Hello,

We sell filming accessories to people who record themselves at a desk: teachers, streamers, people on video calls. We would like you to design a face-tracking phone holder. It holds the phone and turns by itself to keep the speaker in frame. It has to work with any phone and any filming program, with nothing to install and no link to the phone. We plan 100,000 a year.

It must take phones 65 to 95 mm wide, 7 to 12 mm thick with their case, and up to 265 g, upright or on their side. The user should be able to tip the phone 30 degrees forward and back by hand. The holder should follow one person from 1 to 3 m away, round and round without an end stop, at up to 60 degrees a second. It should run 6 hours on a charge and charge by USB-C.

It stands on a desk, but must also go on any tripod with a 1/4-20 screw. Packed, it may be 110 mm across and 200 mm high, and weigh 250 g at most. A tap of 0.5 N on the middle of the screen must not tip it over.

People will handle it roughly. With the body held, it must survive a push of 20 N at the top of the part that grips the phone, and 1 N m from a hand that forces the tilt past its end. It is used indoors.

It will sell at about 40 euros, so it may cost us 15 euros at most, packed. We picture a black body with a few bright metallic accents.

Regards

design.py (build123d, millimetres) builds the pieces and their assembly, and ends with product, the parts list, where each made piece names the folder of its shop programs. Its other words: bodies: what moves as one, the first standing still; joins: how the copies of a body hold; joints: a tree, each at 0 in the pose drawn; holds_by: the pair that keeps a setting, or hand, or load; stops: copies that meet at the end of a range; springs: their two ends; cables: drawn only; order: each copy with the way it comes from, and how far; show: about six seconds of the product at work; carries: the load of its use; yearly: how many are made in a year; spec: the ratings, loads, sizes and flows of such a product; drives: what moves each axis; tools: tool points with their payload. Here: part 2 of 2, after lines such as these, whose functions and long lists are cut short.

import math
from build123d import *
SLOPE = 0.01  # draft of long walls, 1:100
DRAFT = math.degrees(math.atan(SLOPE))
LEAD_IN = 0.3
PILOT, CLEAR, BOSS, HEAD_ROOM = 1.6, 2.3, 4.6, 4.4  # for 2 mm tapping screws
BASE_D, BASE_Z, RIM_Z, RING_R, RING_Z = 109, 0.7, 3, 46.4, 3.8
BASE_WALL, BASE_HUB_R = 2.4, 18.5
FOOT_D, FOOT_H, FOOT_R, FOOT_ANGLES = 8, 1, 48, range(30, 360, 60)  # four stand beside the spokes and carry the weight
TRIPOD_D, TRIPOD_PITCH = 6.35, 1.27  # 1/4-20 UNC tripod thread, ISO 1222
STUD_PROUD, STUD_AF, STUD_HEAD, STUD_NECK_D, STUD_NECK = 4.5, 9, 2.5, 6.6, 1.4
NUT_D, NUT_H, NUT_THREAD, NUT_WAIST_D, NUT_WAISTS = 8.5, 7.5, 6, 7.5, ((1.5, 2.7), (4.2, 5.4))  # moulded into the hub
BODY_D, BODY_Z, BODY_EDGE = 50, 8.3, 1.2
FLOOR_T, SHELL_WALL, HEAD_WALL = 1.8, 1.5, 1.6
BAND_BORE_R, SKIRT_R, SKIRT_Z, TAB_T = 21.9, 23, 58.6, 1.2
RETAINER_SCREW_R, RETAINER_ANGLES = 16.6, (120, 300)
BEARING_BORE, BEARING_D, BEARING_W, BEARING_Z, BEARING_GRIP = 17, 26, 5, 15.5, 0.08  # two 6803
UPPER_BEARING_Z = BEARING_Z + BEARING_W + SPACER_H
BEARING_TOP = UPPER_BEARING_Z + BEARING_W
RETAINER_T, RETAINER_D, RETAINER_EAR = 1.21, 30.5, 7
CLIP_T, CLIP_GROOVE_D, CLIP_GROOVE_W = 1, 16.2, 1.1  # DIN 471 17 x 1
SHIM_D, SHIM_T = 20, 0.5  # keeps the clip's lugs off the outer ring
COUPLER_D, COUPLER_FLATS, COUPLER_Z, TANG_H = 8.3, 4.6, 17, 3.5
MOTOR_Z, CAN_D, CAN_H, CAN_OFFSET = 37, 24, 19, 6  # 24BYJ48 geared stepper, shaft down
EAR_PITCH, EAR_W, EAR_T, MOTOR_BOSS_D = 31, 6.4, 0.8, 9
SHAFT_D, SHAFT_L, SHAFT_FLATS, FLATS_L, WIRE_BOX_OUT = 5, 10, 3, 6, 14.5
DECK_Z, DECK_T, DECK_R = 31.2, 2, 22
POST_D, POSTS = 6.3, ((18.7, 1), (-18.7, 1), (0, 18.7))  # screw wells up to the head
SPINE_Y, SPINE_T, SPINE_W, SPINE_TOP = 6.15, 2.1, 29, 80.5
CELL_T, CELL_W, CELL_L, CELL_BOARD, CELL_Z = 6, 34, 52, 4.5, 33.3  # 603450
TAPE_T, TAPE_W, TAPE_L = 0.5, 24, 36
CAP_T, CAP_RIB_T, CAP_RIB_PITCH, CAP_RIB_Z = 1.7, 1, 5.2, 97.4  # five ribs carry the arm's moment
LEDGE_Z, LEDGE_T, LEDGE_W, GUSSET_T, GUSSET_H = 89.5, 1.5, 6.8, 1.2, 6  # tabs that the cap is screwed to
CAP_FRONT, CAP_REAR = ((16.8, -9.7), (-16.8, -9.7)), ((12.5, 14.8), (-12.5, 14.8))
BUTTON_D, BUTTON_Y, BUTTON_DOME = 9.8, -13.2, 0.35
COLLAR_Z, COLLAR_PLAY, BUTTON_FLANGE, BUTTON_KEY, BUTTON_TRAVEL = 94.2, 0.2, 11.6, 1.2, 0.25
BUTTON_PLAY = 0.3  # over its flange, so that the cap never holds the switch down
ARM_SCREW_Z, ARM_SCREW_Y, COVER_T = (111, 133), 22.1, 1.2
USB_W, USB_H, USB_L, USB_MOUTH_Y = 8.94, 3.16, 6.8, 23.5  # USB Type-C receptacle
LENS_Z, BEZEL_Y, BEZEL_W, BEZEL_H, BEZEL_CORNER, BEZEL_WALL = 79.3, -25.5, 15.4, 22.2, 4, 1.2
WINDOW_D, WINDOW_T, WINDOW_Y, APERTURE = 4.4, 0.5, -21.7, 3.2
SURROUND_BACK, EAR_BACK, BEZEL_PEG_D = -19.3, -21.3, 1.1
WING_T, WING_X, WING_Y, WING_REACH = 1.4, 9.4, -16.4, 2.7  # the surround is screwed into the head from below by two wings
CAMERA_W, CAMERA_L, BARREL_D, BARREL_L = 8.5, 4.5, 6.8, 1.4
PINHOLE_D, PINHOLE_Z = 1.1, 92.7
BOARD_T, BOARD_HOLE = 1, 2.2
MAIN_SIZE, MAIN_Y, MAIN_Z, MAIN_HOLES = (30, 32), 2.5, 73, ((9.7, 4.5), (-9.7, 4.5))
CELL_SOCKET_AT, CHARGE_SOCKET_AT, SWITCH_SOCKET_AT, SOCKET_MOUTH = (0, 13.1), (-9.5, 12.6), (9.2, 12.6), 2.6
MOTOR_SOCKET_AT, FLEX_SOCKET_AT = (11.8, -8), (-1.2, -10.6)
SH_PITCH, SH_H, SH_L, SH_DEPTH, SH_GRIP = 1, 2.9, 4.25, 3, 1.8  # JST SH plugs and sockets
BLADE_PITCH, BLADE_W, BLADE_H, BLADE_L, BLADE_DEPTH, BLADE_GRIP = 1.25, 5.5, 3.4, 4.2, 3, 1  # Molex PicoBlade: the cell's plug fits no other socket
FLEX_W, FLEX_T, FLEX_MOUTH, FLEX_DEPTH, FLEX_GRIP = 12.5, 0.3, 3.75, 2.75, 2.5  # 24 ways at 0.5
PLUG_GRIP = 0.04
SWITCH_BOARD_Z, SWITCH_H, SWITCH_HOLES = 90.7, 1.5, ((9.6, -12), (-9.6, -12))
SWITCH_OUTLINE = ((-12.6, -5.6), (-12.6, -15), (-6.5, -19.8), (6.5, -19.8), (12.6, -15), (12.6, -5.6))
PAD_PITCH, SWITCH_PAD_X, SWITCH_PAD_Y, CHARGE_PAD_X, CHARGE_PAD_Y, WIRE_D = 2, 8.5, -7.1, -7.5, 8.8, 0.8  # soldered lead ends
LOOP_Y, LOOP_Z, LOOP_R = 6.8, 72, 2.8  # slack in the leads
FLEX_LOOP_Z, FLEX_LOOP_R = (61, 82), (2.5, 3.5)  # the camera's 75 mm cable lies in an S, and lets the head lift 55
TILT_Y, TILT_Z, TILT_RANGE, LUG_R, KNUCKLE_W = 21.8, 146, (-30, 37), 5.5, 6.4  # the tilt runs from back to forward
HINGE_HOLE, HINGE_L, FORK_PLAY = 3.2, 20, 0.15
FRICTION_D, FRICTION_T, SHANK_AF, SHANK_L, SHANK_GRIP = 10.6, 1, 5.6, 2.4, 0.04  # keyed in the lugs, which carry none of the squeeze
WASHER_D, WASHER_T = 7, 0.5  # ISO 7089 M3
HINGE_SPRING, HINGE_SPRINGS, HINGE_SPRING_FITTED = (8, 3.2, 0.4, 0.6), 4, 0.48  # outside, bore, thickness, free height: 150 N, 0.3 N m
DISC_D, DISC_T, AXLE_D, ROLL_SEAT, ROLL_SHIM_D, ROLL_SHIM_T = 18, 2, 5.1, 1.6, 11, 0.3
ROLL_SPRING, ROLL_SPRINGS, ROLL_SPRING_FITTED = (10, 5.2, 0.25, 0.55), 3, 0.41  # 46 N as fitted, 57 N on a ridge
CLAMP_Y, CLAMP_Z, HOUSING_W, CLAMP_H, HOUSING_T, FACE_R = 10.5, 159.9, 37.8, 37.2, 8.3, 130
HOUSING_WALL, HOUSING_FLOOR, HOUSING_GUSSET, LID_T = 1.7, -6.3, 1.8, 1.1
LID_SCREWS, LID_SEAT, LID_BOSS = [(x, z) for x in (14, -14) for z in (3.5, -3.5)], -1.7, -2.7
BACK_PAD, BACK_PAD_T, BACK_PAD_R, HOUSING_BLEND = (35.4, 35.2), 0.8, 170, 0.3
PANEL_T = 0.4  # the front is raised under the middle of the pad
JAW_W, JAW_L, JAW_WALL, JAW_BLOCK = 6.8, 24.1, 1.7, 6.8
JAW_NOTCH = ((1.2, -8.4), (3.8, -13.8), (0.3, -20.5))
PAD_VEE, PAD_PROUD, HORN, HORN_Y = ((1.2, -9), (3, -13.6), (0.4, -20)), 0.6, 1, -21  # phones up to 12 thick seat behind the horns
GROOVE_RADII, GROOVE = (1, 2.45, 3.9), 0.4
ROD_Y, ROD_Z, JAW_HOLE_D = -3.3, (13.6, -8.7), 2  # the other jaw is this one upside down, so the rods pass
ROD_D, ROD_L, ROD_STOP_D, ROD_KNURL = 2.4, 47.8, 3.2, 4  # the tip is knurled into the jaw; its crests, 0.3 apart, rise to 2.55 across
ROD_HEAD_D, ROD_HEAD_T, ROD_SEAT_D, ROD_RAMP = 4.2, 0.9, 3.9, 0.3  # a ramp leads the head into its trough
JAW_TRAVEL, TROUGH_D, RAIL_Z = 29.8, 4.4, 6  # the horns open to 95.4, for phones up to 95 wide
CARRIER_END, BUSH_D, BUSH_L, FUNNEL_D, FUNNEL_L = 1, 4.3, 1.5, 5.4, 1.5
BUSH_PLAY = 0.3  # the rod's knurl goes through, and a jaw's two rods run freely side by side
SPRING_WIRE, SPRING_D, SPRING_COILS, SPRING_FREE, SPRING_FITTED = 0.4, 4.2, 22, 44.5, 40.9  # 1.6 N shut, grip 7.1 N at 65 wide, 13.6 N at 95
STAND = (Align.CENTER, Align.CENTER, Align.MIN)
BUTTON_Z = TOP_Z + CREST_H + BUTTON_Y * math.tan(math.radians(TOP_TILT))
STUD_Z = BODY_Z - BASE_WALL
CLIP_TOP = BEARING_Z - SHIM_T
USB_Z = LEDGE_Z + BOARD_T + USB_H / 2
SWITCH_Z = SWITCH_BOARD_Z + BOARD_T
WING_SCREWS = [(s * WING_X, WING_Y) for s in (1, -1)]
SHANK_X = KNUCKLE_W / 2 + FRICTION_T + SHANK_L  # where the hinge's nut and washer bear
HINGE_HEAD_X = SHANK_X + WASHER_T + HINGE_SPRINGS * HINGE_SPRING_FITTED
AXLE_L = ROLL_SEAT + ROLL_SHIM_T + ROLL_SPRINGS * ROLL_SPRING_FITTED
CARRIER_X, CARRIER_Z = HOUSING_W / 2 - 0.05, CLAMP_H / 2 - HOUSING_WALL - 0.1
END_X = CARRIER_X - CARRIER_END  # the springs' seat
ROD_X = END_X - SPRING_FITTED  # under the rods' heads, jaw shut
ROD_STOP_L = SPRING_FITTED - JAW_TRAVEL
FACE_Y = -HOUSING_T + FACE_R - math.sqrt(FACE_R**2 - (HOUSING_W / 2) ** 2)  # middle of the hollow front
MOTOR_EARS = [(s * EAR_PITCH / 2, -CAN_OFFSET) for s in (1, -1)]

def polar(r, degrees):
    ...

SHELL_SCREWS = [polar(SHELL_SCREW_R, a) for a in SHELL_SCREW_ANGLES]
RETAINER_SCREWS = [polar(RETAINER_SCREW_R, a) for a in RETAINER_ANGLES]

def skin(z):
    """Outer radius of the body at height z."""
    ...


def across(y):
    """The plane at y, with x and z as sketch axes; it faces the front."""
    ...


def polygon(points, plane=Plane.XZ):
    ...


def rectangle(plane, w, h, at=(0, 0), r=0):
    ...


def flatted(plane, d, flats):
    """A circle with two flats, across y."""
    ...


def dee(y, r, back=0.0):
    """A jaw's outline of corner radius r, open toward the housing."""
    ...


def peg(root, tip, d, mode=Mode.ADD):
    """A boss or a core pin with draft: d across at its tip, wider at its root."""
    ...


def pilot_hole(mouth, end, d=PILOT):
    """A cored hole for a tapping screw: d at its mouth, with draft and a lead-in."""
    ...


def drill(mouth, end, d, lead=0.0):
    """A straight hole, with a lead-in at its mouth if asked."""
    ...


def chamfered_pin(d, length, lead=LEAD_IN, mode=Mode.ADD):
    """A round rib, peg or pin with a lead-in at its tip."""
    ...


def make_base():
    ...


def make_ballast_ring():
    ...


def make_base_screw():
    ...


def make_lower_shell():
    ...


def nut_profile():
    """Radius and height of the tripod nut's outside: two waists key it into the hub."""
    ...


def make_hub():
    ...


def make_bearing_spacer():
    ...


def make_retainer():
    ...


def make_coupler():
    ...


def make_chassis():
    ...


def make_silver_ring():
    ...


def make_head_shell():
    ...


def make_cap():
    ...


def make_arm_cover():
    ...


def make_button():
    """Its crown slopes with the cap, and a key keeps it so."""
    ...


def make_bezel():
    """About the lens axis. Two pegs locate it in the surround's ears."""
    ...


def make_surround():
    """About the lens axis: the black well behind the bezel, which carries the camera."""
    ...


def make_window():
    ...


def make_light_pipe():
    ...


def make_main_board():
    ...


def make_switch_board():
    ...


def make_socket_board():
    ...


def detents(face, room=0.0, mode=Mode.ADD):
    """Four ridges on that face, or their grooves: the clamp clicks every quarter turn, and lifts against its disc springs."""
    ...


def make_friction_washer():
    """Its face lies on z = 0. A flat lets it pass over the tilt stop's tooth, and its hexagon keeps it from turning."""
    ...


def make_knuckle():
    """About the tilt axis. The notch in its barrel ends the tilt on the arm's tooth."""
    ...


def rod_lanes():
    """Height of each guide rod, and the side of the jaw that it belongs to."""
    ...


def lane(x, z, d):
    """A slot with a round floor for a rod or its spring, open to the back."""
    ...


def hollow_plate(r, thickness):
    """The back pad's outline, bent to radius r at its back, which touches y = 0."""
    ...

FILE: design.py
def channel(half):
    """From the side: the housing's inside or the carrier's outside, with draft and a gusset in each corner."""
    side = [(0, half), (HOUSING_FLOOR + HOUSING_GUSSET, half - 0.06), (HOUSING_FLOOR, half - 0.06 - HOUSING_GUSSET)]
    return polygon(side + [(y, -z) for y, z in reversed(side)], Plane.YZ)


def make_clamp_housing():
    """A channel round the rod carrier; the jaws close its ends."""
    with BuildPart() as housing:
        extrude(rectangle(across(0), HOUSING_W, CLAMP_H), HOUSING_T, taper=DRAFT)
        with Locations((0, FACE_Y - FACE_R, 0)):
            Cylinder(FACE_R, 2 * CLAMP_H, mode=Mode.SUBTRACT)
        fillet(housing.edges().filter_by(lambda e: e.length > HOUSING_W / 2 and abs(e.center().X) < 1), HOUSING_BLEND)
        add(Pos(0, FACE_Y, 0) * hollow_plate(BACK_PAD_R + PANEL_T, PANEL_T))
        extrude(channel(CLAMP_H / 2 - HOUSING_WALL), HOUSING_W, both=True, mode=Mode.SUBTRACT)
        with BuildSketch(across(HOUSING_FLOOR)):  # locates the carrier, clear of the roll screw's head
            RectangleRounded(2 * END_X - 0.2, 2 * RAIL_Z - 0.2, 0.5)
            Circle(WASHER_D / 2, mode=Mode.SUBTRACT)
        extrude(amount=-0.5)
        for x, z in LID_SCREWS:
            peg((x, HOUSING_FLOOR, z), (x, LID_BOSS, z), BOSS)
            pilot_hole((x, LID_BOSS, z), (x, FACE_Y - 0.4, z))
    return housing.part


def make_rod_carrier():
    """Greased guides. Each rod runs in a closed bush at its near end; its head runs in a trough, with a funnel at the far end."""
    depth = -LID_T - HOUSING_FLOOR
    with BuildPart() as carrier:
        extrude(rectangle(across(-LID_T), 2 * CARRIER_X, CLAMP_H), depth, taper=DRAFT)
        extrude(channel(CARRIER_Z), HOUSING_W, both=True, mode=Mode.INTERSECT)
        extrude(rectangle(across(-LID_T), 2 * END_X, 2 * ROD_Z[0]), -LID_T - ROD_Y, mode=Mode.SUBTRACT)
        extrude(rectangle(across(ROD_Y), 2 * END_X, 2 * RAIL_Z), depth, mode=Mode.SUBTRACT)
        for z, side in rod_lanes():
            extrude(lane(side * END_X, z, TROUGH_D), -side * HOUSING_W, mode=Mode.SUBTRACT)
            loft([lane(side * (FUNNEL_L - CARRIER_X), z, TROUGH_D), lane(-side * CARRIER_X, z, FUNNEL_D)], mode=Mode.SUBTRACT)
        for z, side in rod_lanes():
            with Locations(Plane((side * END_X, ROD_Y, z), z_dir=(side, 0, 0))):
                chamfered_pin(BUSH_D, CARRIER_END + BUSH_L)
            drill((side * END_X, ROD_Y, z), (side * HOUSING_W, ROD_Y, z), ROD_D + BUSH_PLAY)
    return carrier.part


def make_clamp_lid():
    edge, ramp = CARRIER_X, (FUNNEL_D - TROUGH_D) / 2
    with BuildPart() as lid:
        extrude(rectangle(across(0), 2 * edge, 2 * CARRIER_Z), LID_T)
        for z, side in rod_lanes():  # its share of each funnel
            wedge = [(-side * edge, ramp - LID_T), (-side * edge, -LID_T), (side * (FUNNEL_L - edge), -LID_T)]
            extrude(polygon(wedge, Plane.XY.offset(z)), TROUGH_D / 2, both=True, mode=Mode.SUBTRACT)
        extrude(rectangle(across(-LID_T), 2 * END_X - 0.2, 2 * RAIL_Z + 0.8), ROLL_SEAT - LID_T)  # seats the disc springs and ties the axle to the screws
        drill((0, 0, 0), (0, -ROLL_SEAT, 0), AXLE_D + 0.2, LEAD_IN)
        detents(across(0), 0.2, Mode.SUBTRACT)
        for x, z in LID_SCREWS:
            peg((x, -LID_T, z), (x, LID_BOSS, z), HEAD_ROOM + 1.4)
            peg((x, 0, z), (x, LID_SEAT, z), HEAD_ROOM - 0.4, Mode.SUBTRACT)
            drill((x, 0, z), (x, LID_BOSS, z), CLEAR)
    return lid.part


def make_back_pad():
    return hollow_plate(BACK_PAD_R, BACK_PAD_T)


def jaw_notch():
    """From above: the V that takes the phone's edge."""
    return polygon([(-1, JAW_NOTCH[0][1] + 0.1), *JAW_NOTCH, (JAW_NOTCH[2][0], -JAW_L - 1), (-1, -JAW_L - 1)], Plane.XY)


def pad_notch():
    return polygon([(PAD_VEE[0][0], -JAW_BLOCK), *PAD_VEE, (PAD_VEE[2][0], HORN_Y), (-HORN, HORN_Y), (-HORN, -JAW_BLOCK)], Plane.XY)


def make_jaw():
    """From the seam with the housing: a D-shaped block on the rods, and a wall that reaches forward round the pad."""
    lean, recess, (outer, inner) = JAW_W * SLOPE, BUSH_L + 0.1, ROD_Z
    with BuildPart() as jaw:
        extrude(dee(0, JAW_W), JAW_L)
        extrude(polygon([(0, 0), (0, -JAW_L), (JAW_W + 1, -JAW_L + 1.2 * lean), (JAW_W + 1, -1.2 * lean)], Plane.XY), CLAMP_H, both=True, mode=Mode.INTERSECT)
        fillet(jaw.edges().filter_by(lambda e: e.center().X > 1 and (e.center().Y > -1 or e.center().Y < 1 - JAW_L)), 0.5)
        extrude(dee(-JAW_BLOCK, JAW_W - JAW_WALL), JAW_L, mode=Mode.SUBTRACT)
        with BuildSketch():  # draft on the block's front
            Polygon((0, -JAW_BLOCK), (JAW_W - JAW_WALL, -JAW_BLOCK), (0, lean - JAW_BLOCK), align=None)
        extrude(amount=CLAMP_H / 2 - JAW_W + 1, both=True, mode=Mode.SUBTRACT)
        extrude(jaw_notch(), CLAMP_H, both=True, mode=Mode.SUBTRACT)
        extrude(rectangle(Plane.YZ, JAW_BLOCK - 2.8, 10, (-JAW_BLOCK / 2, 0), 0.8), JAW_W - JAW_WALL, taper=1, mode=Mode.SUBTRACT)
        for s in (1, -1):  # a funnelled recess for the carrier's bush and the other jaw's rod, which lie side by side
            with BuildSketch(Plane.YZ):
                with Locations((ROD_Y, s * (outer - inner) / 2)):
                    SlotCenterToCenter(outer + inner, TROUGH_D + 0.35, rotation=90)
            extrude(amount=recess, taper=6, mode=Mode.SUBTRACT)
        for z in ROD_Z:
            drill((recess, ROD_Y, z), (ROD_X + ROD_L - HOUSING_W / 2, ROD_Y, z), ROD_D - 0.03, LEAD_IN)
            drill((0, ROD_Y, z), (JAW_W, ROD_Y, z), JAW_HOLE_D)
            with Locations(Plane((0, ROD_Y, -z), z_dir=(1, 0, 0))):  # room for the other jaw's rod
                chamfered_pin(TROUGH_D, ROD_HEAD_T + 0.1 - ROD_X - HOUSING_W / 2, 0.5, Mode.SUBTRACT)
    return jaw.part


def make_jaw_pad():
    r, front, straight = JAW_W - JAW_WALL, -JAW_L - PAD_PROUD, CLAMP_H / 2 - JAW_W
    lip = PAD_VEE[2][0]
    with BuildPart() as pad:
        extrude(dee(-JAW_BLOCK, r, HORN), -JAW_BLOCK - front)
        extrude(pad_notch(), CLAMP_H, both=True, mode=Mode.SUBTRACT)
        extrude(dee(HORN_Y, lip, HORN), HORN_Y - front, mode=Mode.SUBTRACT)  # leaves a horn at each end
        with BuildSketch(across(front)):
            with Locations((-2 * HORN, 0)):
                for radius in reversed(GROOVE_RADII):
                    for edge, mode in ((GROOVE / 2, Mode.ADD), (-GROOVE / 2, Mode.SUBTRACT)):
                        RectangleRounded(2 * (radius + edge + 2 * HORN), 2 * (straight + radius + edge), radius + edge, mode=mode)
        extrude(amount=-GROOVE, mode=Mode.SUBTRACT)
    return pad.part


def rod_profile():
    """Radius and height from under the head: the thick part guides the spring and is the opening stop."""
    head, stop, r = ROD_HEAD_D / 2, ROD_STOP_D / 2, ROD_D / 2
    return [(0, -ROD_HEAD_T), (head - 0.35, -ROD_HEAD_T), (head, 0.35 - ROD_HEAD_T), (head, -ROD_RAMP), (ROD_SEAT_D / 2, 0), (stop, 0),
            (stop, ROD_STOP_L - 0.1), (stop - 0.1, ROD_STOP_L), (r, ROD_STOP_L), (r, ROD_L - LEAD_IN), (r - 0.15, ROD_L), (0, ROD_L)]


def make_guide_rod():
    with BuildPart() as rod:
        revolve(polygon(rod_profile()), Axis.Z)
    return rod.part


def ring(bore, outside, height):
    with BuildPart() as part:
        Cylinder(outside / 2, height, align=STAND)
        Cylinder(bore / 2, height, align=STAND, mode=Mode.SUBTRACT)
    return part.part


def make_jaw_spring():
    return ring(SPRING_D - 2 * SPRING_WIRE, SPRING_D, SPRING_FITTED)


# ---------------------------------------------------------------- bought parts


def pan_screw(d, length, head_d, head_h, point):
    with BuildPart() as screw:
        revolve(polygon([(0, -length), (d / 2 - min(point, 0.4 * d), -length), (d / 2, point - length), (d / 2, 0), (head_d / 2, 0),
                         (head_d / 2, 0.55 * head_h), (0.33 * head_d, head_h), (0, head_h)]), Axis.Z)
        with BuildSketch(Plane.XY.offset(head_h)):  # cross recess
            Rectangle(0.55 * head_d, 0.13 * head_d)
            Rectangle(0.13 * head_d, 0.55 * head_d)
        extrude(amount=-0.55 * head_h, mode=Mode.SUBTRACT)
    return screw.part


def make_tapping_screw(d, length):
    return pan_screw(d, length, 1.9 * d, 0.83 * d, 0.8 * d)


def make_hinge_screw():
    return pan_screw(3, HINGE_L, 5.6, 2.4, 0.36)


def make_lock_nut():
    with BuildPart() as nut:
        with BuildSketch():
            RegularPolygon(2.75, 6, major_radius=False)
        extrude(amount=2.4)
        with Locations((0, 0, 2.4)):
            Cone(2.6, 2.2, 1.6, align=STAND)
        Cylinder(1.5, 4, align=STAND, mode=Mode.SUBTRACT)
    return nut.part


def make_tripod_nut():
    """Closed at the top, so that no melt gets in; its lands are knurled."""
    with BuildPart() as nut:
        revolve(polygon(nut_profile()), Axis.Z)
        drill((0, 0, 0), (0, 0, NUT_THREAD + 0.5), TRIPOD_D)
    return nut.part


def make_disc_spring(outside, bore, thickness, height):
    """At its free height, about its middle; its rim points down."""
    inner, outer, half = bore / 2, outside / 2, height / 2
    with BuildPart() as spring:
        revolve(polygon([(outer, -half), (outer, thickness - half), (inner, half), (inner, half - thickness)]), Axis.Z)
    return spring.part


def make_foot():
    with BuildPart() as foot:
        with Locations((0, 0, -FOOT_H)):
            Cone(0.42 * FOOT_D, FOOT_D / 2, FOOT_H, align=STAND)
    return foot.part


def make_inner_ring():
    return ring(BEARING_BORE, 19.9, BEARING_W)


def make_outer_ring():
    with BuildPart() as outer:
        add(ring(20, BEARING_D, BEARING_W))
        for z in (0, BEARING_W - 0.3):  # the shields lie back from the faces
            drill((0, 0, z), (0, 0, z + 0.3), 23.1)
    return outer.part


def make_circlip():
    inner, lug, band, wide, gap, eye = CLIP_GROOVE_D / 2, 3.8, 2.3, 3.4, 3.3, 1.7
    x = gap / 2 + wide / 2
    with BuildPart() as clip:
        with BuildSketch() as flat:
            with Locations((0, 0.2 * band)):
                Circle(inner + 0.8 * band)
            with Locations((-x, -0.6 * inner), (x, -0.6 * inner)):
                Rectangle(wide, inner + lug, align=(Align.CENTER, Align.MAX))
            Circle(inner + lug, mode=Mode.INTERSECT)
            Circle(inner, mode=Mode.SUBTRACT)
            Rectangle(gap, inner + 2 * lug, align=(Align.CENTER, Align.MAX), mode=Mode.SUBTRACT)
            fillet(flat.vertices(), 0.15 * band)
            down = math.sqrt((inner + lug - eye) ** 2 - x**2)
            with Locations((-x, -down), (x, -down)):
                Circle(eye / 2, mode=Mode.SUBTRACT)  # for the pliers
        extrude(amount=CLIP_T)
    return clip.part


def make_motor():
    with BuildPart() as motor:
        with Locations((0, -CAN_OFFSET, -CAN_H)):
            Cylinder(CAN_D / 2, CAN_H, align=STAND)
        fillet(motor.edges().group_by(Axis.Z)[0], 0.8)
        with BuildSketch(Plane.XY.offset(-EAR_T)):
            with Locations((0, -CAN_OFFSET)):
                SlotOverall(EAR_PITCH + EAR_W, EAR_W)
            with Locations(*MOTOR_EARS):
                Circle(1.6, mode=Mode.SUBTRACT)
        extrude(amount=EAR_T)
        Cylinder(MOTOR_BOSS_D / 2, 1.5, align=STAND)
        Cylinder(SHAFT_D / 2 + 0.05, 12, mode=Mode.SUBTRACT)  # the shaft's bearing
    return motor.part


def make_motor_wire_box():
    with BuildPart() as box:
        extrude(rectangle(Plane.XY.offset(1 - CAN_H), 12, WIRE_BOX_OUT, (0, -CAN_OFFSET - WIRE_BOX_OUT / 2), 1), CAN_H - 2.5)
        with Locations((0, -CAN_OFFSET, -CAN_H)):
            Cylinder(CAN_D / 2, CAN_H, align=STAND, mode=Mode.SUBTRACT)
    return box.part


def make_motor_shaft():
    with BuildPart() as shaft:
        with Locations((0, 0, -5.5)):
            Cylinder(SHAFT_D / 2, SHAFT_L - FLATS_L + 5.5, align=STAND)
        extrude(flatted(Plane.XY.offset(SHAFT_L - FLATS_L), SHAFT_D, SHAFT_FLATS), FLATS_L)
    return shaft.part


def make_cell():
    with BuildPart() as cell:
        with Locations((-CELL_BOARD / 2, 0, CELL_T / 2)):
            Box(CELL_L - CELL_BOARD, CELL_W, CELL_T)
        fillet(cell.edges().filter_by(Axis.X), 0.3 * CELL_T)  # the seams are folded up along the sides
        fillet(cell.faces().sort_by(Axis.X)[0].edges(), 0.12 * CELL_T)
        with Locations((-CELL_BOARD / 2, CELL_W / 2, CELL_T / 2), (-CELL_BOARD / 2, -CELL_W / 2, CELL_T / 2)):
            Box(CELL_L - 6, 0.3, 0.15, mode=Mode.SUBTRACT)  # edge of the folded seam
    return cell.part


def make_cell_protection():
    with BuildPart() as guard:
        with Locations(((CELL_L - CELL_BOARD) / 2, 0, CELL_T / 2)):
            Box(CELL_BOARD, CELL_W - 1.5, 3.6)
        fillet(guard.faces().sort_by(Axis.X)[-1].edges(), 0.5)
    return guard.part


def make_cell_tape():
    with BuildPart() as tape:
        Box(TAPE_L, TAPE_W, TAPE_T, align=STAND)
    return tape.part


def make_camera():
    with BuildPart() as camera:
        extrude(rectangle(Plane.XY, CAMERA_W, CAMERA_W, r=0.4), -CAMERA_L)
        Cylinder(BARREL_D / 2, BARREL_L, align=STAND)
        with BuildSketch(Plane.XZ):  # front lens
            with BuildLine():
                dome = TangentArc((0, BARREL_L + 0.8), (APERTURE / 2 - 0.1, BARREL_L), tangent=(1, 0))
                Polyline(dome @ 1, (0, BARREL_L), dome @ 0)
            make_face()
        revolve(axis=Axis.Z)
    return camera.part


def plug_nose(ways, grip=0.0):
    """Section of an SH plug's nose, with the key that lets it in one way only."""
    with BuildSketch() as sketch:
        Rectangle((ways + 0.8) * SH_PITCH + grip, 1.7 + grip)
        with Locations((0, 0.85)):
            Rectangle(SH_PITCH, 0.5)
    return sketch.sketch


def make_sh_socket(ways):
    """Its mouth lies on z = 0."""
    with BuildPart() as socket:
        extrude(rectangle(Plane.XY, (ways + 2) * SH_PITCH, SH_H), -SH_L)
        extrude(plug_nose(ways), -SH_DEPTH, mode=Mode.SUBTRACT)
    return socket.part


def make_sh_plug(ways):
    with BuildPart() as plug:
        extrude(rectangle(Plane.XY, (ways + 2) * SH_PITCH, SH_H - 0.3), SH_GRIP)
        extrude(plug_nose(ways, PLUG_GRIP), -SH_DEPTH)
    return plug.part


def blade_nose(grip=0.0):
    """Section of a PicoBlade plug's nose; the ribs along its -y edges let it in one way only."""
    with BuildSketch() as sketch:
        Rectangle(BLADE_W - 1.4 + grip, BLADE_H - 1.2 + grip)
        with Locations((0, -0.8)):
            Rectangle(BLADE_W - 0.8, 0.5)
    return sketch.sketch


def make_cell_socket():
    """Its mouth lies on z = 0."""
    with BuildPart() as socket:
        extrude(rectangle(Plane.XY, BLADE_W, BLADE_H), -BLADE_L)
        extrude(blade_nose(), -BLADE_DEPTH, mode=Mode.SUBTRACT)
    return socket.part


def make_cell_plug():
    with BuildPart() as plug:
        extrude(rectangle(Plane.XY, BLADE_W, BLADE_H - 0.2), BLADE_GRIP)
        extrude(blade_nose(PLUG_GRIP), -BLADE_DEPTH)
    return plug.part


def make_flex_socket():
    """Its mouth lies on z = 0."""
    with BuildPart() as socket:
        extrude(rectangle(Plane.XY, 17.4, 2), -4.4)
        extrude(rectangle(Plane.XY, FLEX_W - PLUG_GRIP, FLEX_T - PLUG_GRIP), -FLEX_DEPTH, mode=Mode.SUBTRACT)
    return socket.part


def make_flex_plug():
    with BuildPart() as plug:
        extrude(rectangle(Plane.XY.offset(FLEX_GRIP), FLEX_W, FLEX_T), -FLEX_GRIP - FLEX_DEPTH)
    return plug.part


def make_usb_socket():
    """Its mouth lies on z = 0: USB Type-C, 8.34 x 2.56."""
    with BuildPart() as socket:
        with BuildSketch():
            SlotOverall(USB_W, USB_H)
        extrude(amount=-USB_L)
        with BuildSketch():
            SlotOverall(8.34, 2.56)
        extrude(amount=-6.2, mode=Mode.SUBTRACT)
        extrude(rectangle(Plane.XY.offset(-6.2), 6.7, 0.7), 4.5)
    return socket.part


def make_switch():
    with BuildPart() as switch:
        extrude(rectangle(Plane.XY, 5.2, 5.2, r=1.2), SWITCH_H - 0.45)
        drill((0, 0, SWITCH_H), (0, 0, SWITCH_H - 0.7 - BUTTON_TRAVEL), 2.1)
    return switch.part


def make_switch_plunger():
    with BuildPart() as plunger:
        with Locations((0, 0, SWITCH_H - 0.7)):
            Cylinder(1, 0.7, align=STAND)
    return plunger.part


# ---------------------------------------------------------------- where things sit

DOWN, FORWARD, BACKWARD, RIGHT = (180, 0, 0), (90, 0, 0), (-90, 0, 0), (0, 90, 0)  # where a piece's z points
MOTOR = Location((0, 0, MOTOR_Z), (0, 180, 0))
CELL = Location((0, SPINE_Y + SPINE_T, DECK_Z), (DRAFT, 0, 0)) * Location(Plane((0, TAPE_T, CELL_Z + CELL_L / 2 - DECK_Z), x_dir=(0, 0, 1), z_dir=(0, 1, 0)))
MAIN = Location((0, MAIN_Y, MAIN_Z), FORWARD)
CLAMP = Location((0, CLAMP_Y, CLAMP_Z))
RIGHT_SIDE, LEFT_SIDE = CLAMP, CLAMP * Rot(0, 180, 0)
RODS = [side * Location((ROD_X, ROD_Y, z), RIGHT) for side in (RIGHT_SIDE, LEFT_SIDE) for z in ROD_Z]
CELL_SOCKET, CHARGE_SOCKET, SWITCH_SOCKET = [MAIN * Pos(*at) * Location((0, SOCKET_MOUTH, BOARD_T + height / 2), BACKWARD)
                                             for at, height in ((CELL_SOCKET_AT, BLADE_H), (CHARGE_SOCKET_AT, SH_H), (SWITCH_SOCKET_AT, SH_H))]
MOTOR_SOCKET = MAIN * Location((*MOTOR_SOCKET_AT, BOARD_T + SH_L), (0, 0, 90))
FLEX_SOCKET = MAIN * Pos(*FLEX_SOCKET_AT) * Location((0, FLEX_MOUTH, BOARD_T + 1), BACKWARD)
HINGE_RIGHT, HINGE_LEFT = [Location(Plane((0, TILT_Y, TILT_Z), x_dir=(0, s, 0), z_dir=(s, 0, 0))) for s in (1, -1)]
ROLL = Location((0, CLAMP_Y, CLAMP_Z), FORWARD)


def in_series(seat, count, height, first):
    """Places of disc springs that lie by turns face to face and back to back; the first stands on its rim (0) or on its bore (1)."""
    return [seat * Location((0, 0, (k + 0.5) * height), (180 * (k + first), 0, 0)) for k in range(count)]


if __name__ == "__main__":
    screw_5, screw_6, screw_8 = (make_tapping_screw(2, length) for length in (5, 6, 8))
    foot, jaw, jaw_pad, rod, spring = make_foot(), make_jaw(), make_jaw_pad(), make_guide_rod(), make_jaw_spring()
    motor_screw, cover_screw = make_tapping_screw(2.6, 6), make_tapping_screw(1.7, 4.5)
    outer_ring, inner_ring, friction_washer, washer = make_outer_ring(), make_inner_ring(), make_friction_washer(), ring(HINGE_HOLE, WASHER_D, WASHER_T)
    hinge_spring, roll_spring = make_disc_spring(*HINGE_SPRING), make_disc_spring(*ROLL_SPRING)
    assembly = Compound(children=[
        Location() * make_base(),  # Base-1
        Location((0, 0, STUD_Z)) * make_base_screw(),  # Base screw-1
        Location((0, 0, FOOT_H)) * make_ballast_ring(),  # Ballast ring-1
        *[Location((*polar(FOOT_R, a), FOOT_H)) * foot for a in FOOT_ANGLES],  # Foot
        Location() * make_lower_shell(),  # Lower shell-1
        *[Location((x, y, BODY_Z + FLOOR_T + 0.1), DOWN) * screw_8 for x, y in SHELL_SCREWS],  # Shell screw
        Location() * make_hub(),  # Hub-1
        Location((0, 0, BODY_Z)) * make_tripod_nut(),  # Tripod nut-1
        *[Location((0, 0, z)) * outer_ring for z in (UPPER_BEARING_Z, BEARING_Z)],  # Bearing outer ring
        *[Location((0, 0, z)) * inner_ring for z in (UPPER_BEARING_Z, BEARING_Z)],  # Bearing inner ring
        Location((0, 0, BEARING_Z + BEARING_W)) * make_bearing_spacer(),  # Bearing spacer-1
        Location((0, 0, BEARING_TOP), (0, 0, RETAINER_ANGLES[0])) * make_retainer(),  # Bearing retainer-1
        *[Location((x, y, BEARING_TOP + RETAINER_T)) * screw_6 for x, y in RETAINER_SCREWS],  # Retainer screw
        Location((0, 0, CLIP_TOP)) * ring(BEARING_BORE, SHIM_D, SHIM_T),  # Shim-1
        Location((0, 0, CLIP_TOP - CLIP_T)) * make_circlip(),  # Circlip-1
        Location((0, 0, COUPLER_Z)) * make_coupler(),  # Coupler-1
        Location() * make_chassis(),  # Chassis-1
        MOTOR * make_motor(),  # Pan motor-1
        MOTOR * make_motor_wire_box(),  # Motor wire box-1
        MOTOR * make_motor_shaft(),  # Motor shaft-1
        *[Location((x, y, MOTOR_Z + EAR_T)) * motor_screw for x, y in MOTOR_EARS],  # Motor screw
        CELL * Pos(-CELL_BOARD / 2 - 1, 0, -TAPE_T) * make_cell_tape(),  # Cell tape-1
        CELL * make_cell(),  # Cell-1
        CELL * make_cell_protection(),  # Cell protection board-1
        MAIN * make_main_board(),  # Main board-1
        *[MAIN * Pos(u, v, BOARD_T) * screw_5 for u, v in MAIN_HOLES],  # Main board screw
        CHARGE_SOCKET * make_sh_socket(4),  # Charger socket-1
        CHARGE_SOCKET * make_sh_plug(4),  # Charger plug-1
        SWITCH_SOCKET * make_sh_socket(3),  # Lead socket-1
        SWITCH_SOCKET * make_sh_plug(3),  # Lead plug-1
        CELL_SOCKET * make_cell_socket(),  # Cell socket-1
        CELL_SOCKET * make_cell_plug(),  # Cell plug-1
        MOTOR_SOCKET * make_sh_socket(5),  # Motor socket-1
        MOTOR_SOCKET * make_sh_plug(5),  # Motor plug-1
        FLEX_SOCKET * make_flex_socket(),  # Camera socket-1
        FLEX_SOCKET * make_flex_plug(),  # Camera plug-1
        Location() * make_silver_ring(),  # Silver ring-1
        Location() * make_head_shell(),  # Head shell-1
        *[Location((x, y, SKIRT_Z - LEDGE_T), DOWN) * screw_8 for x, y in POSTS],  # Head screw
        Location((0, 0, LENS_Z)) * make_bezel(),  # Bezel-1
        Location((0, 0, LENS_Z)) * make_surround(),  # Lens surround-1
        *[Location((x, y, LENS_Z - WING_T / 2), DOWN) * screw_6 for x, y in WING_SCREWS],  # Surround screw
        Location((0, WINDOW_Y, LENS_Z), FORWARD) * make_window(),  # Lens window-1
        Location((0, SURROUND_BACK, LENS_Z), FORWARD) * make_camera(),  # Camera-1
        Location((0, HEAD_WALL - skin(LEDGE_Z), PINHOLE_Z), FORWARD) * make_light_pipe(),  # Light pipe-1
        Location((0, 0, LEDGE_Z)) * make_socket_board(),  # Socket board-1
        Location((0, USB_MOUTH_Y, USB_Z), BACKWARD) * make_usb_socket(),  # USB socket-1
        Location() * make_cap(),  # Cap with arm-1
        *[Location((x, y, LEDGE_Z - LEDGE_T), DOWN) * screw_8 for x, y in CAP_FRONT + CAP_REAR],  # Cap screw
        Location((0, BUTTON_Y, COLLAR_Z)) * make_button(),  # Button-1
        Location((0, 0, SWITCH_BOARD_Z)) * make_switch_board(),  # Switch board-1
        Location((0, BUTTON_Y, SWITCH_Z)) * make_switch(),  # Switch-1
        Location((0, BUTTON_Y, SWITCH_Z)) * make_switch_plunger(),  # Switch plunger-1
        *[Location((x, y, SWITCH_BOARD_Z), DOWN) * screw_5 for x, y in SWITCH_HOLES],  # Switch board screw
        Location() * make_arm_cover(),  # Arm cover-1
        *[Location((0, ARM_SCREW_Y, z), BACKWARD) * cover_screw for z in ARM_SCREW_Z],  # Arm cover screw
        HINGE_RIGHT * Pos(0, 0, HINGE_HEAD_X) * make_hinge_screw(),  # Hinge screw-1

        *[place * hinge_spring for place in in_series(HINGE_RIGHT * Pos(0, 0, SHANK_X + WASHER_T), HINGE_SPRINGS, HINGE_SPRING_FITTED, 1)],  # Hinge spring
        HINGE_RIGHT * Pos(0, 0, SHANK_X) * washer,  # Hinge washer-1
        HINGE_LEFT * Pos(0, 0, SHANK_X) * make_lock_nut(),  # Hinge nut-1
        *[side * Pos(0, 0, KNUCKLE_W / 2) * friction_washer for side in (HINGE_RIGHT, HINGE_LEFT)],  # Friction washer
        Location((0, TILT_Y, TILT_Z)) * make_knuckle(),  # Knuckle-1
        ROLL * Pos(0, 0, ROLL_SEAT) * ring(ROLL_SPRING[1], ROLL_SHIM_D, ROLL_SHIM_T),  # Roll shim-1
        *[place * roll_spring for place in in_series(ROLL * Pos(0, 0, ROLL_SEAT + ROLL_SHIM_T), ROLL_SPRINGS, ROLL_SPRING_FITTED, 0)],  # Disc spring
        ROLL * Pos(0, 0, AXLE_L) * washer,  # Roll washer-1
        ROLL * Pos(0, 0, AXLE_L + WASHER_T) * make_tapping_screw(2.6, 8),  # Roll screw-1
        CLAMP * make_clamp_lid(),  # Clamp rear cover-1
        CLAMP * make_clamp_housing(),  # Clamp housing-1
        CLAMP * make_rod_carrier(),  # Rod carrier-1
        *[CLAMP * Location((x, LID_SEAT, z), BACKWARD) * screw_5 for x, z in LID_SCREWS],  # Clamp screw
        CLAMP * Pos(0, FACE_Y - PANEL_T, 0) * make_back_pad(),  # Back pad-1
        *[side * Pos(HOUSING_W / 2, 0, 0) * jaw for side in (RIGHT_SIDE, LEFT_SIDE)],  # Jaw
        *[side * Pos(HOUSING_W / 2, 0, 0) * jaw_pad for side in (RIGHT_SIDE, LEFT_SIDE)],  # Jaw pad
        *[place * rod for place in RODS],  # Guide rod
        *[place * spring for place in RODS],  # Jaw spring
    ])


def copies(name, count):
    return [f"{name}-{k + 1}" for k in range(count)]


def put(names, way, travel, **more):
    return {"put": [names] if isinstance(names, str) else names, "from": list(way), "travel": travel, **more}


def moulded(folder, material="ABS", finish="#19191b plastic", **more):
    return {"folder": folder, "material": material, "finish": finish, **more}


def bought(name, material, finish, grams, **more):
    return {"bought": name, "material": material, "finish": finish, "grams": grams, **more}


def tapping(size):
    return {"bought": f"TAPPING {size}", "finish": "blackened steel"}


def wire(colour, *stations, d=WIRE_D):
    return {"d": d, "finish": f"{colour} plastic", "through": [["head", list(at), list(way)] for at, way in stations]}


def plug_pin(socket, ways, k, pitch=SH_PITCH, grip=SH_GRIP):
    """Where wire k enters the plug in that socket."""
    return tuple((socket * Pos((k - (ways - 1) / 2) * pitch, 0, grip)).position)


def service_loop(colour, start, pin):
    """A wire that hangs in front of the main board, long enough to be plugged in with the head off."""
    (x, y, z), r = pin, (LOOP_Y - LOOP_R) / 2
    return wire(colour, *start, ((x, -LOOP_Y - LOOP_R, LOOP_Z + LOOP_R), BELOW), ((x, -LOOP_Y, LOOP_Z), REAR), ((x, LOOP_R - LOOP_Y, LOOP_Z + LOOP_R), UP),
                ((x, LOOP_R - LOOP_Y, z), UP), ((x, y - r, z + r), REAR), (pin, BELOW), d=0.6)


def camera_cable():
    """Down from the camera, up behind it, and down into its socket."""
    (low, high), (r_low, r_high), end = FLEX_LOOP_Z, FLEX_LOOP_R, (FLEX_SOCKET * Pos(0, 0, FLEX_GRIP)).position
    first = SURROUND_BACK + CAMERA_L - FLEX_T
    second = first + 2 * r_low
    return wire("#b06a1e", ((0, first, LENS_Z - CAMERA_W / 2), BELOW), ((0, first, low), BELOW), ((0, first + r_low, low - r_low), REAR), ((0, second, low), UP),
                ((0, second, high), UP), ((0, second + r_high, high + r_high), REAR), ((0, second + 2 * r_high, high), BELOW), (tuple(end), BELOW), d=FLEX_T)


UP, BELOW, FRONT, REAR = (0, 0, 1), (0, 0, -1), (0, -1, 0), (0, 1, 0)
STEPPER = "geared stepper motor 24BYJ48, 5 V 0.2 A, 1:64, can 24 mm, shaft 5 mm"
POUCH = "lithium polymer pouch cell 603450, 3.7 V, 1200 mAh, with protection, 10k thermistor and three leads"
TACT = "tactile switch Alps SKQG, 5.2 x 5.2 x 1.5, surface mount, 3.4 N"
ROD_NAMES, SPRING_NAMES = copies("Guide rod", 4), copies("Jaw spring", 4)
JAWS = ("right jaw", "left jaw")
PLUGGED = [(f"{lead} socket-1", f"{lead} plug-1") for lead in ("Camera", "Charger", "Lead", "Cell", "Motor")]
HINGE_STACK = ["Hinge washer-1", *copies("Hinge spring", HINGE_SPRINGS)]
ROLL_STACK = ["Roll shim-1", *copies("Disc spring", ROLL_SPRINGS), "Roll washer-1"]

product = {
    "name": "Face-tracking phone holder",
    "yearly": 100000,
    "pieces": {
        "Base": moulded("base"),
        "Base screw": {"folder": "base_screw", "material": "cold-heading steel C10C", "finish": "nickel",
                       "threads": [{"male": True, "d": TRIPOD_D, "pitch": TRIPOD_PITCH, "from": [0, 0, 2], "to": [0, 0, BASE_WALL + STUD_PROUD]}]},
        "Ballast ring": {"folder": "ballast_ring", "material": "steel DC01", "finish": "zinc steel"},
        "Foot": {"bought": "FOOT 8x1", "finish": "black rubber"},
        "Lower shell": moulded("lower_shell"),
        "Shell screw": tapping("2x8"),
        "Hub": moulded("hub"),
        "Tripod nut": bought("blind knurled brass insert for moulding in, 1/4-20 UNC, 8.5 x 7.5", "brass", "brass", 1.6,
                             threads=[{"male": False, "d": TRIPOD_D, "pitch": TRIPOD_PITCH, "from": [0, 0, 0], "to": [0, 0, NUT_THREAD]}]),
        "Bearing outer ring": {"bought": "BEARING 6803"},
        "Bearing inner ring": {"bought": "BEARING 6803"},
        "Bearing spacer": moulded("bearing_spacer"),
        "Bearing retainer": {"folder": "retainer", "material": "steel DC01", "finish": "zinc steel"},
        "Retainer screw": tapping("2x6"),
        "Shim": bought("shim washer 17 x 20 x 0.5", "mild steel", "steel", 0.34),
        "Circlip": bought("shaft circlip DIN 471 17 x 1, groove 16.2 x 1.1", "spring steel", "blackened spring steel", 0.85),
        "Coupler": moulded("coupler", "acetal (POM)", "white plastic"),
        "Chassis": moulded("chassis"),
        "Pan motor": bought(STEPPER, "zinc steel", "zinc steel", 27),
        "Motor wire box": bought(STEPPER, "abs", "blue plastic", 1),
        "Motor shaft": bought(STEPPER, "brass", "brass", 2),
        "Motor screw": tapping("2.6x6"),
        "Cell tape": {"folder": "cell_tape", "material": "foam", "finish": "white foam"},
        "Cell": bought(POUCH, "foil pouch, lithium polymer", "silver foil", 20.4),
        "Cell protection board": bought(POUCH, "circuit board under polyimide tape", "yellow tape", 0.85),
        "Main board": {"folder": "main_board", "material": "FR4", "finish": "green"},
        "Main board screw": tapping("2x5"),
        "Charger socket": bought("JST SH socket SM04B-SRSS, 4 ways, 1 A", "pa6", "ivory plastic", 0.1),
        "Charger plug": bought("JST SH plug SHR-04V, 4 ways, 1 A", "pbt", "white plastic", 0.06),
        "Lead socket": bought("JST SH socket SM03B-SRSS, 3 ways, 1 A", "pa6", "ivory plastic", 0.08),
        "Lead plug": bought("JST SH plug SHR-03V, 3 ways, 1 A", "pbt", "white plastic", 0.05),
        "Cell socket": bought("Molex PicoBlade socket 53261-0371, 3 ways, 1 A", "pa6", "ivory plastic", 0.13),
        "Cell plug": bought("Molex PicoBlade plug 51021-0300, 3 ways, 1 A", "pa6", "white plastic", 0.06),
        "Motor socket": bought("JST SH socket BM05B-SRSS, 5 ways, 1 A", "pa6", "ivory plastic", 0.12),
        "Motor plug": bought("JST SH plug SHR-05V, 5 ways, 1 A", "pbt", "white plastic", 0.08),
        "Camera socket": bought("flat cable socket, 24 ways, 0.5 mm pitch", "pa6", "ivory plastic", 0.25),
        "Camera plug": bought("stiffened plug end of a flat cable, 24 ways, 0.5 mm pitch", "polyimide", "#b06a1e plastic", 0.03),
        "Silver ring": moulded("silver_ring", finish="chrome"),
        "Head shell": moulded("head_shell"),
        "Head screw": tapping("2x8"),
        "Bezel": moulded("bezel", finish="chrome"),
        "Lens surround": moulded("surround"),
        "Surround screw": tapping("2x6"),
        "Lens window": {"folder": "window", "material": "PC", "finish": "#14161a smoked clear"},
        "Camera": bought("camera module OV2640, 2 megapixels, 100 degree lens, 2.8 V, sensor's long side along the cable, with 24-way flat cable 75 long, contacts on the lens side",
                         "plastic and glass", "black plastic", 1),  # its sensor stands upright, so it sees 43 degrees above level; its socket has top contacts, with pin 1 toward +x
        "Light pipe": moulded("light_pipe", "PC", "#14161a smoked clear"),
        "Socket board": {"folder": "socket_board", "material": "FR4", "finish": "green"},
        "USB socket": bought("USB-C charging socket USB4125, 6 pins, 5 V 3 A", "stainless steel", "nickel", 0.6),
        "Cap with arm": moulded("cap"),
        "Cap screw": tapping("2x8"),
        "Button": moulded("button"),
        "Switch board": {"folder": "switch_board", "material": "FR4", "finish": "green"},
        "Switch": bought(TACT, "pa6", "steel", 0.08),
        "Switch plunger": bought(TACT, "brass", "brass", 0.02),
        "Switch board screw": tapping("2x5"),
        "Arm cover": moulded("arm_cover"),
        "Arm cover screw": tapping("1.7x4.5"),
        "Hinge screw": {"bought": f"ISO7045 M3x{HINGE_L}", "finish": "blackened steel"},
        "Hinge nut": {"bought": "ISO10511 M3", "finish": "blackened steel"},
        "Hinge washer": {"bought": "ISO7089 M3", "finish": "blackened steel"},
        "Hinge spring": bought("disc spring 8 x 3.2 x 0.4, free height 0.6, 186 N", "spring steel", "blackened spring steel", 0.13, flexible=True),
        "Friction washer": moulded("friction_washer", "PA6"),
        "Knuckle": moulded("knuckle", "PC-ABS"),
        "Roll shim": bought("shim washer 5.2 x 11 x 0.3", "spring steel", "steel", 0.17),
        "Disc spring": bought("disc spring DIN 2093 C10, 10 x 5.2 x 0.25, free height 0.55, 58 N", "spring steel", "blackened spring steel", 0.11, flexible=True),
        "Roll washer": {"bought": "ISO7089 M3", "finish": "blackened steel"},
        "Roll screw": tapping("2.6x8"),
        "Clamp rear cover": moulded("clamp_cover", "acetal (POM)"),
        "Clamp housing": moulded("clamp_housing"),
        "Rod carrier": moulded("rod_carrier", "acetal (POM)"),  # greased on assembly
        "Clamp screw": tapping("2x5"),
        "Back pad": {"folder": "back_pad", "material": "rubber EPDM", "finish": "black rubber"},
        "Jaw": moulded("jaw"),
        "Jaw pad": moulded("jaw_pad", "rubber EPDM", "black rubber"),
        "Guide rod": {"folder": "guide_rod", "material": "cold-heading steel C10C", "finish": "blackened steel"},
        "Jaw spring": {"folder": "jaw_spring", "material": "spring steel", "finish": "steel"},
    },
    "bodies": {
        "base": ["Base-1", "Ballast ring-1", "Lower shell-1", "Hub-1", *copies("Bearing outer ring", 2), "Bearing spacer-1", "Coupler-1", "Motor shaft-1"],
        "head": ["Chassis-1", *copies("Bearing inner ring", 2), "Shim-1", "Circlip-1", "Pan motor-1", "Motor wire box-1", *copies("Motor screw", 2),
                 "Cell tape-1", "Cell-1", "Cell protection board-1", "Main board-1", *copies("Main board screw", 2),
                 *[name for pair in PLUGGED for name in pair], "Silver ring-1", "Head shell-1", *copies("Head screw", 3),
                 "Bezel-1", "Lens surround-1", *copies("Surround screw", 2), "Lens window-1", "Camera-1", "Light pipe-1", "Socket board-1", "USB socket-1",
                 "Cap with arm-1", *copies("Cap screw", 4), "Switch board-1", "Switch-1", *copies("Switch board screw", 2),
                 "Arm cover-1", *copies("Arm cover screw", 2), "Hinge screw-1", "Hinge nut-1", *HINGE_STACK, *copies("Friction washer", 2)],
        "button": ["Button-1", "Switch plunger-1"],
        "knuckle": ["Knuckle-1", *ROLL_STACK, "Roll screw-1"],
        "clamp": ["Clamp housing-1", "Rod carrier-1", "Clamp rear cover-1", *copies("Clamp screw", 4), "Back pad-1", *SPRING_NAMES],
        "right jaw": ["Jaw-1", "Jaw pad-1", *ROD_NAMES[:2]],
        "left jaw": ["Jaw-2", "Jaw pad-2", *ROD_NAMES[2:]],
    },
    "joins": [
        ["Base screw-1", "Base-1", "press"], ["Ballast ring-1", "Base-1", "glue"],
        *[[name, "Ballast ring-1", "glue"] for name in copies("Foot", len(FOOT_ANGLES))],
        ["Hub-1", "Tripod nut-1", "overmould"],
        *[[name, "Hub-1", "press"] for name in copies("Bearing outer ring", 2)], *[[name, "Chassis-1", "press"] for name in copies("Bearing inner ring", 2)],
        ["Circlip-1", "Chassis-1", "snap"], ["Motor shaft-1", "Coupler-1", "press"], ["Coupler-1", "Hub-1", "press"],
        ["Cell tape-1", "Chassis-1", "glue"], ["Cell-1", "Cell tape-1", "glue"],
        ["Cell protection board-1", "Cell-1", "glue"],  # it comes welded to the cell's tabs and taped down
        *[[socket, "Main board-1", "solder"] for socket, _ in PLUGGED],
        *[[plug, socket, "press"] for socket, plug in PLUGGED],  # a friction lock that comes apart by hand
        ["USB socket-1", "Socket board-1", "solder"], ["Switch-1", "Switch board-1", "solder"],
        ["Bezel-1", "Head shell-1", "glue"], ["Lens window-1", "Lens surround-1", "glue"], ["Camera-1", "Lens surround-1", "glue"],
        ["Light pipe-1", "Head shell-1", "glue"],
        ["Button-1", "Switch plunger-1", "rests"],  # the button rises through its play alone, and the plunger stays in the switch
        *[[name, "Cap with arm-1", "press"] for name in copies("Friction washer", 2)],
        ["Back pad-1", "Clamp housing-1", "glue"], ["Jaw pad-1", "Jaw-1", "glue"], ["Jaw pad-2", "Jaw-2", "glue"],
        *[[name, f"Jaw-{k // 2 + 1}", "press"] for k, name in enumerate(ROD_NAMES)],
    ],
    "joints": [
        {"name": "pan", "type": "hinge", "on": "base", "moves": "head", "at": [0, 0, (BEARING_Z + BEARING_TOP) / 2], "axis": [0, 0, 1]},
        # Tilt and roll run through these ranges with the jaws shut. With a phone on its side the tilt runs from 30 degrees back to
        # 8 to 14 forward, where the lower jaw meets the arm
        {"name": "tilt", "type": "hinge", "on": "head", "moves": "knuckle", "at": [0, TILT_Y, TILT_Z], "axis": [1, 0, 0],
         "range": list(TILT_RANGE), "holds_by": ["Friction washer-1", "Knuckle-1"]},
        {"name": "roll", "type": "hinge", "on": "knuckle", "moves": "clamp", "at": [0, CLAMP_Y, CLAMP_Z], "axis": [0, 1, 0],
         "holds_by": ["Roll shim-1", "Clamp rear cover-1"]},  # the clamp also lifts 0.25 along this axis between clicks
        *[{"name": name, "type": "slide", "on": "clamp", "moves": name, "at": [side * END_X, CLAMP_Y + ROD_Y, CLAMP_Z], "axis": [side, 0, 0], "range": [0, JAW_TRAVEL]}
          for name, side in zip(JAWS, (1, -1))],
        {"name": "button", "type": "slide", "on": "head", "moves": "button", "at": [0, BUTTON_Y, BUTTON_Z], "axis": [0, 0, -1], "range": [-BUTTON_PLAY, BUTTON_TRAVEL],
         "holds_by": ["Switch-1", "Switch plunger-1"]},
    ],
    "stops": [
        *[{"joint": "tilt", "at": end, "between": ["Knuckle-1", "Cap with arm-1"]} for end in TILT_RANGE],
        *[{"joint": name, "at": 0, "between": [f"Jaw-{k + 1}", "Clamp housing-1"]} for k, name in enumerate(JAWS)],
        *[{"joint": name, "at": JAW_TRAVEL, "between": [ROD_NAMES[2 * k], "Rod carrier-1"]} for k, name in enumerate(JAWS)],
        {"joint": "button", "at": -BUTTON_PLAY, "between": ["Button-1", "Cap with arm-1"]},
        {"joint": "button", "at": BUTTON_TRAVEL, "between": ["Switch plunger-1", "Switch-1"]},
    ],
    "springs": [{"copy": name, "from": ["clamp", list((place * Pos(0, 0, SPRING_FITTED)).position)], "to": [JAWS[k // 2], list(place.position)]}
                for k, (name, place) in enumerate(zip(SPRING_NAMES, RODS))],
    # The stepper's case turns with the head; its shaft is keyed to the hub, and its 1:64 gears hold it at rest. A phone asks about 5 mN m.
    # The torques are those of slow stepping; at full speed about 20 mN m is left
    "drives": [{"joint": "pan", "by": ["Pan motor-1", "Motor shaft-1"], "rated": 0.03, "peak": 0.034, "speed": 60, "brake": False}],
    "tools": [{"on": "Back pad-1", "at": [0, CLAMP_Y - HOUSING_T - 5, CLAMP_Z], "payload_kg": 0.265}],
    "carries": [{"on": ["Jaw pad-1", "Jaw pad-2"], "newtons": 2.6}],
    # Rails; all ride on the head, so no wire crosses a joint:
    #   VBUS  5 V 0.36 A   USB-C socket -> TP4056 charger on the socket board -> 4-wire lead -> main board -> cell
    #   VBAT  3.7 V 0.5 A  cell with protection board and thermistor -> 3-wire lead -> main board
    #                      0.14 A watching, 0.4 A panning; panning a sixth of the time, 1200 mAh last 6.5 h
    #   +5V   0.2 A        MT3608 boost -> stepper's common; ULN2003 sinks its four phases -> 5-wire lead
    #   +3V3  0.25 A       ESP32-S3FH4R2 vision processor, with 4 MB flash and 2 MB frame memory inside;
    #                      +2V8 and +1V2, 0.05 A each -> camera, by its 24-way flat cable
    #   Button and indicator -> 3-wire lead -> processor, which stops the phases and the boost stage and sleeps. No brake, no encoder.
    "cables": [
        *[wire(colour, ((2 * k - 4, -CAN_OFFSET - WIRE_BOX_OUT + 1.2, MOTOR_Z + CAN_H - 1), UP),
               ((FLEX_W / 2 + 1, SURROUND_BACK + CAMERA_L - 2.5, MOTOR_Z + CAN_H + 5.5 - k), (1, 0, 0)), (plug_pin(MOTOR_SOCKET, 5, 4 - k), REAR))
          for k, colour in enumerate(("blue", "pink", "yellow", "orange", "red"))],
        *[wire(colour, ((x, SPINE_Y + SPINE_T + 1.25, CELL_Z + CELL_L - 2), FRONT), ((x, y + 2 * LOOP_R, z), UP), ((x, y + LOOP_R, z + LOOP_R), FRONT), ((x, y, z), BELOW))
          for colour, (x, y, z) in zip(("white", "black", "red"), [plug_pin(CELL_SOCKET, 3, k, BLADE_PITCH, BLADE_GRIP) for k in range(3)])],
        *[service_loop(colour, [((CHARGE_PAD_X + (k - 1.5) * PAD_PITCH, CHARGE_PAD_Y, LEDGE_Z + BOARD_T), UP), ((CHARGE_SOCKET_AT[0] + k - 1.5, 1.5, CAP_RIB_Z - 1), FRONT),
                                ((CHARGE_SOCKET_AT[0] + k - 1.5, SWITCH_OUTLINE[0][1] + 0.5, SWITCH_BOARD_Z), BELOW)], plug_pin(CHARGE_SOCKET, 4, k))
          for k, colour in enumerate(("green", "black", "red", "white"))],
        *[service_loop(colour, [((SWITCH_PAD_X + (k - 1) * PAD_PITCH, SWITCH_PAD_Y, SWITCH_BOARD_Z), BELOW)], plug_pin(SWITCH_SOCKET, 3, k))
          for k, colour in enumerate(("blue", "black", "yellow"))],
        camera_cable(),
    ],
    "order": [
        {"put": ["Chassis-1"]},
        put("Bearing retainer-1", BELOW, 20),
        put(["Bearing inner ring-1", "Bearing outer ring-1"], BELOW, 20),
        put("Bearing spacer-1", BELOW, 15),
        put(["Bearing inner ring-2", "Bearing outer ring-2"], BELOW, 15),
        put("Shim-1", BELOW, 8),
        put("Circlip-1", BELOW, 8),
        {"group": "hub", "steps": [{"put": ["Tripod nut-1"]}, put("Hub-1", UP, 10)]},  # moulded over it
        put("@hub", BELOW, 20),
        put(copies("Retainer screw", 2), UP, 60),
        put("Coupler-1", UP, 70),
        {"put": ["Pan motor-1", "Motor wire box-1", "Motor shaft-1"], "path": [[0, 0, SHAFT_L + 1], [0, -30, 0]]},
        put(copies("Motor screw", 2), UP, 30),
        {"group": "cell", "steps": [{"put": ["Cell-1", "Cell protection board-1"]}, put("Cell tape-1", FRONT, 5)]},
        {"put": ["@cell"], "path": [[0, 0.3, 0], [0, 0, 55]]},
        {"group": "main board", "steps": [{"put": ["Main board-1"]}, put([socket for socket, _ in PLUGGED], FRONT, 10)]},
        put("@main board", FRONT, 30),
        put(copies("Main board screw", 2), FRONT, 30),
        put("Motor plug-1", FRONT, 10),
        put("Silver ring-1", UP, 40),
        {"group": "head", "steps": [
            {"put": ["Head shell-1"]},
            {"group": "camera", "steps": [{"put": ["Lens surround-1"]}, put("Lens window-1", FRONT, 8), put("Camera-1", REAR, 8)]},
            {"put": ["@camera"], "path": [[0, 8, 0], [0, 0, -40]]},
            put(copies("Surround screw", 2), BELOW, 25),
            put("Bezel-1", FRONT, 10),
            {"put": ["Light pipe-1"], "path": [[0, 4, 0], [0, 0, 15]]},
            {"group": "charger", "steps": [{"put": ["Socket board-1"]}, put("USB socket-1", UP, 8)]},
            {"put": ["@charger"], "path": [[0, -2, 0], [0, 0, 20]]},
            {"group": "cap", "steps": [
                {"put": ["Cap with arm-1"]},
                put("Button-1", BELOW, 12),
                {"group": "switch", "steps": [{"put": ["Switch board-1"]}, put(["Switch-1", "Switch plunger-1"], UP, 5)]},
                put("@switch", BELOW, 10),
                put(copies("Switch board screw", 2), BELOW, 10),
                put("Arm cover-1", REAR, 8),
                put(copies("Arm cover screw", 2), REAR, 10)]},
            put("@cap", UP, 20),
            put(copies("Cap screw", 4), BELOW, 40)]},
        put([plug for _, plug in PLUGGED[1:4]], UP, 8),  # these and the camera's, with the head held beside the chassis
        {"put": ["Camera plug-1"], "path": [[0, 0, FLEX_DEPTH + 0.05], [0, -8, 0]]},
        put("@head", UP, 40),
        put(copies("Head screw", 3), BELOW, 60),
        put("Lower shell-1", BELOW, 60),
        put(copies("Shell screw", 3), BELOW, 12),
        {"group": "clamp", "steps": [
            {"put": ["Clamp housing-1"]},
            put("Rod carrier-1", REAR, 10),
            *[step for rod, spring, side in zip(ROD_NAMES, SPRING_NAMES, (1, 1, -1, -1)) for step in (
                {"group": rod, "steps": [{"put": [rod]}, put(spring, (side, 0, 0), 50)]}, put(f"@{rod}", (-side, 0, 0), 50))],
            *[step for k, side in ((1, 1), (2, -1)) for step in (
                {"group": f"jaw {k}", "steps": [{"put": [f"Jaw-{k}"]}, put(f"Jaw pad-{k}", (-side, 0, 0), 10)]}, put(f"@jaw {k}", (side, 0, 0), 12))],
            {"group": "roll", "steps": [{"put": ["Knuckle-1"]}, put("Clamp rear cover-1", FRONT, 8), *[put(name, FRONT, 5) for name in ROLL_STACK],
                                        put("Roll screw-1", FRONT, 12)]},
            put("@roll", REAR, 10),
            put(copies("Clamp screw", 4), REAR, 10),
            put("Back pad-1", FRONT, 25)]},
        *[{"put": [name], "path": [[-side * SHANK_L, 0, 0], [0, 0, 15]]} for name, side in zip(copies("Friction washer", 2), (1, -1))],
        put("@clamp", UP, 15),
        put("Hinge nut-1", (-1, 0, 0), 10),
        {"group": "hinge screw", "steps": [{"put": ["Hinge screw-1"]}, *[put(name, (-1, 0, 0), 25) for name in reversed(HINGE_STACK)]]},
        put("@hinge screw", (1, 0, 0), 25),
        {"group": "base", "steps": [{"put": ["Base-1"]}, put("Base screw-1", BELOW, 15), put("Ballast ring-1", BELOW, 5),
                                    put(copies("Foot", len(FOOT_ANGLES)), BELOW, 5)]},
        put("@base", BELOW, 10),
    ],
    "show": [
        {"move": {"right jaw": 16, "left jaw": 16}, "seconds": 0.8},
        {"move": {"roll": 90}, "seconds": 0.9},
        {"move": {"tilt": -25}, "seconds": 0.7},
        {"move": {"button": BUTTON_TRAVEL}, "seconds": 0.2},
        {"move": {"button": 0}, "light": True, "seconds": 0.2},
        {"move": {"pan": 60}, "seconds": 1},
        {"move": {"pan": -120}, "seconds": 3, "steady": True},
    ],
    "spec": {
        "size": [BASE_D, BASE_D, CLAMP_Z + CLAMP_H / 2],
        "grams": 225,
        "volts": 3.7, "watts": 0.67, "run_hours": 6,
        "loads": [{"joint": "tilt", "newton_metres": 1},  # a hand that forces the clamp against its stop
                  {"on": "Clamp housing-1", "newtons": 20, "way": [0, 1, 0], "at": [0, CLAMP_Y + FACE_Y, CLAMP_Z + CLAMP_H / 2 - 2]}],
        "mates": [["Tripod nut-1", "1/4-20"], ["Base screw-1", "1/4-20"]],
    },
}
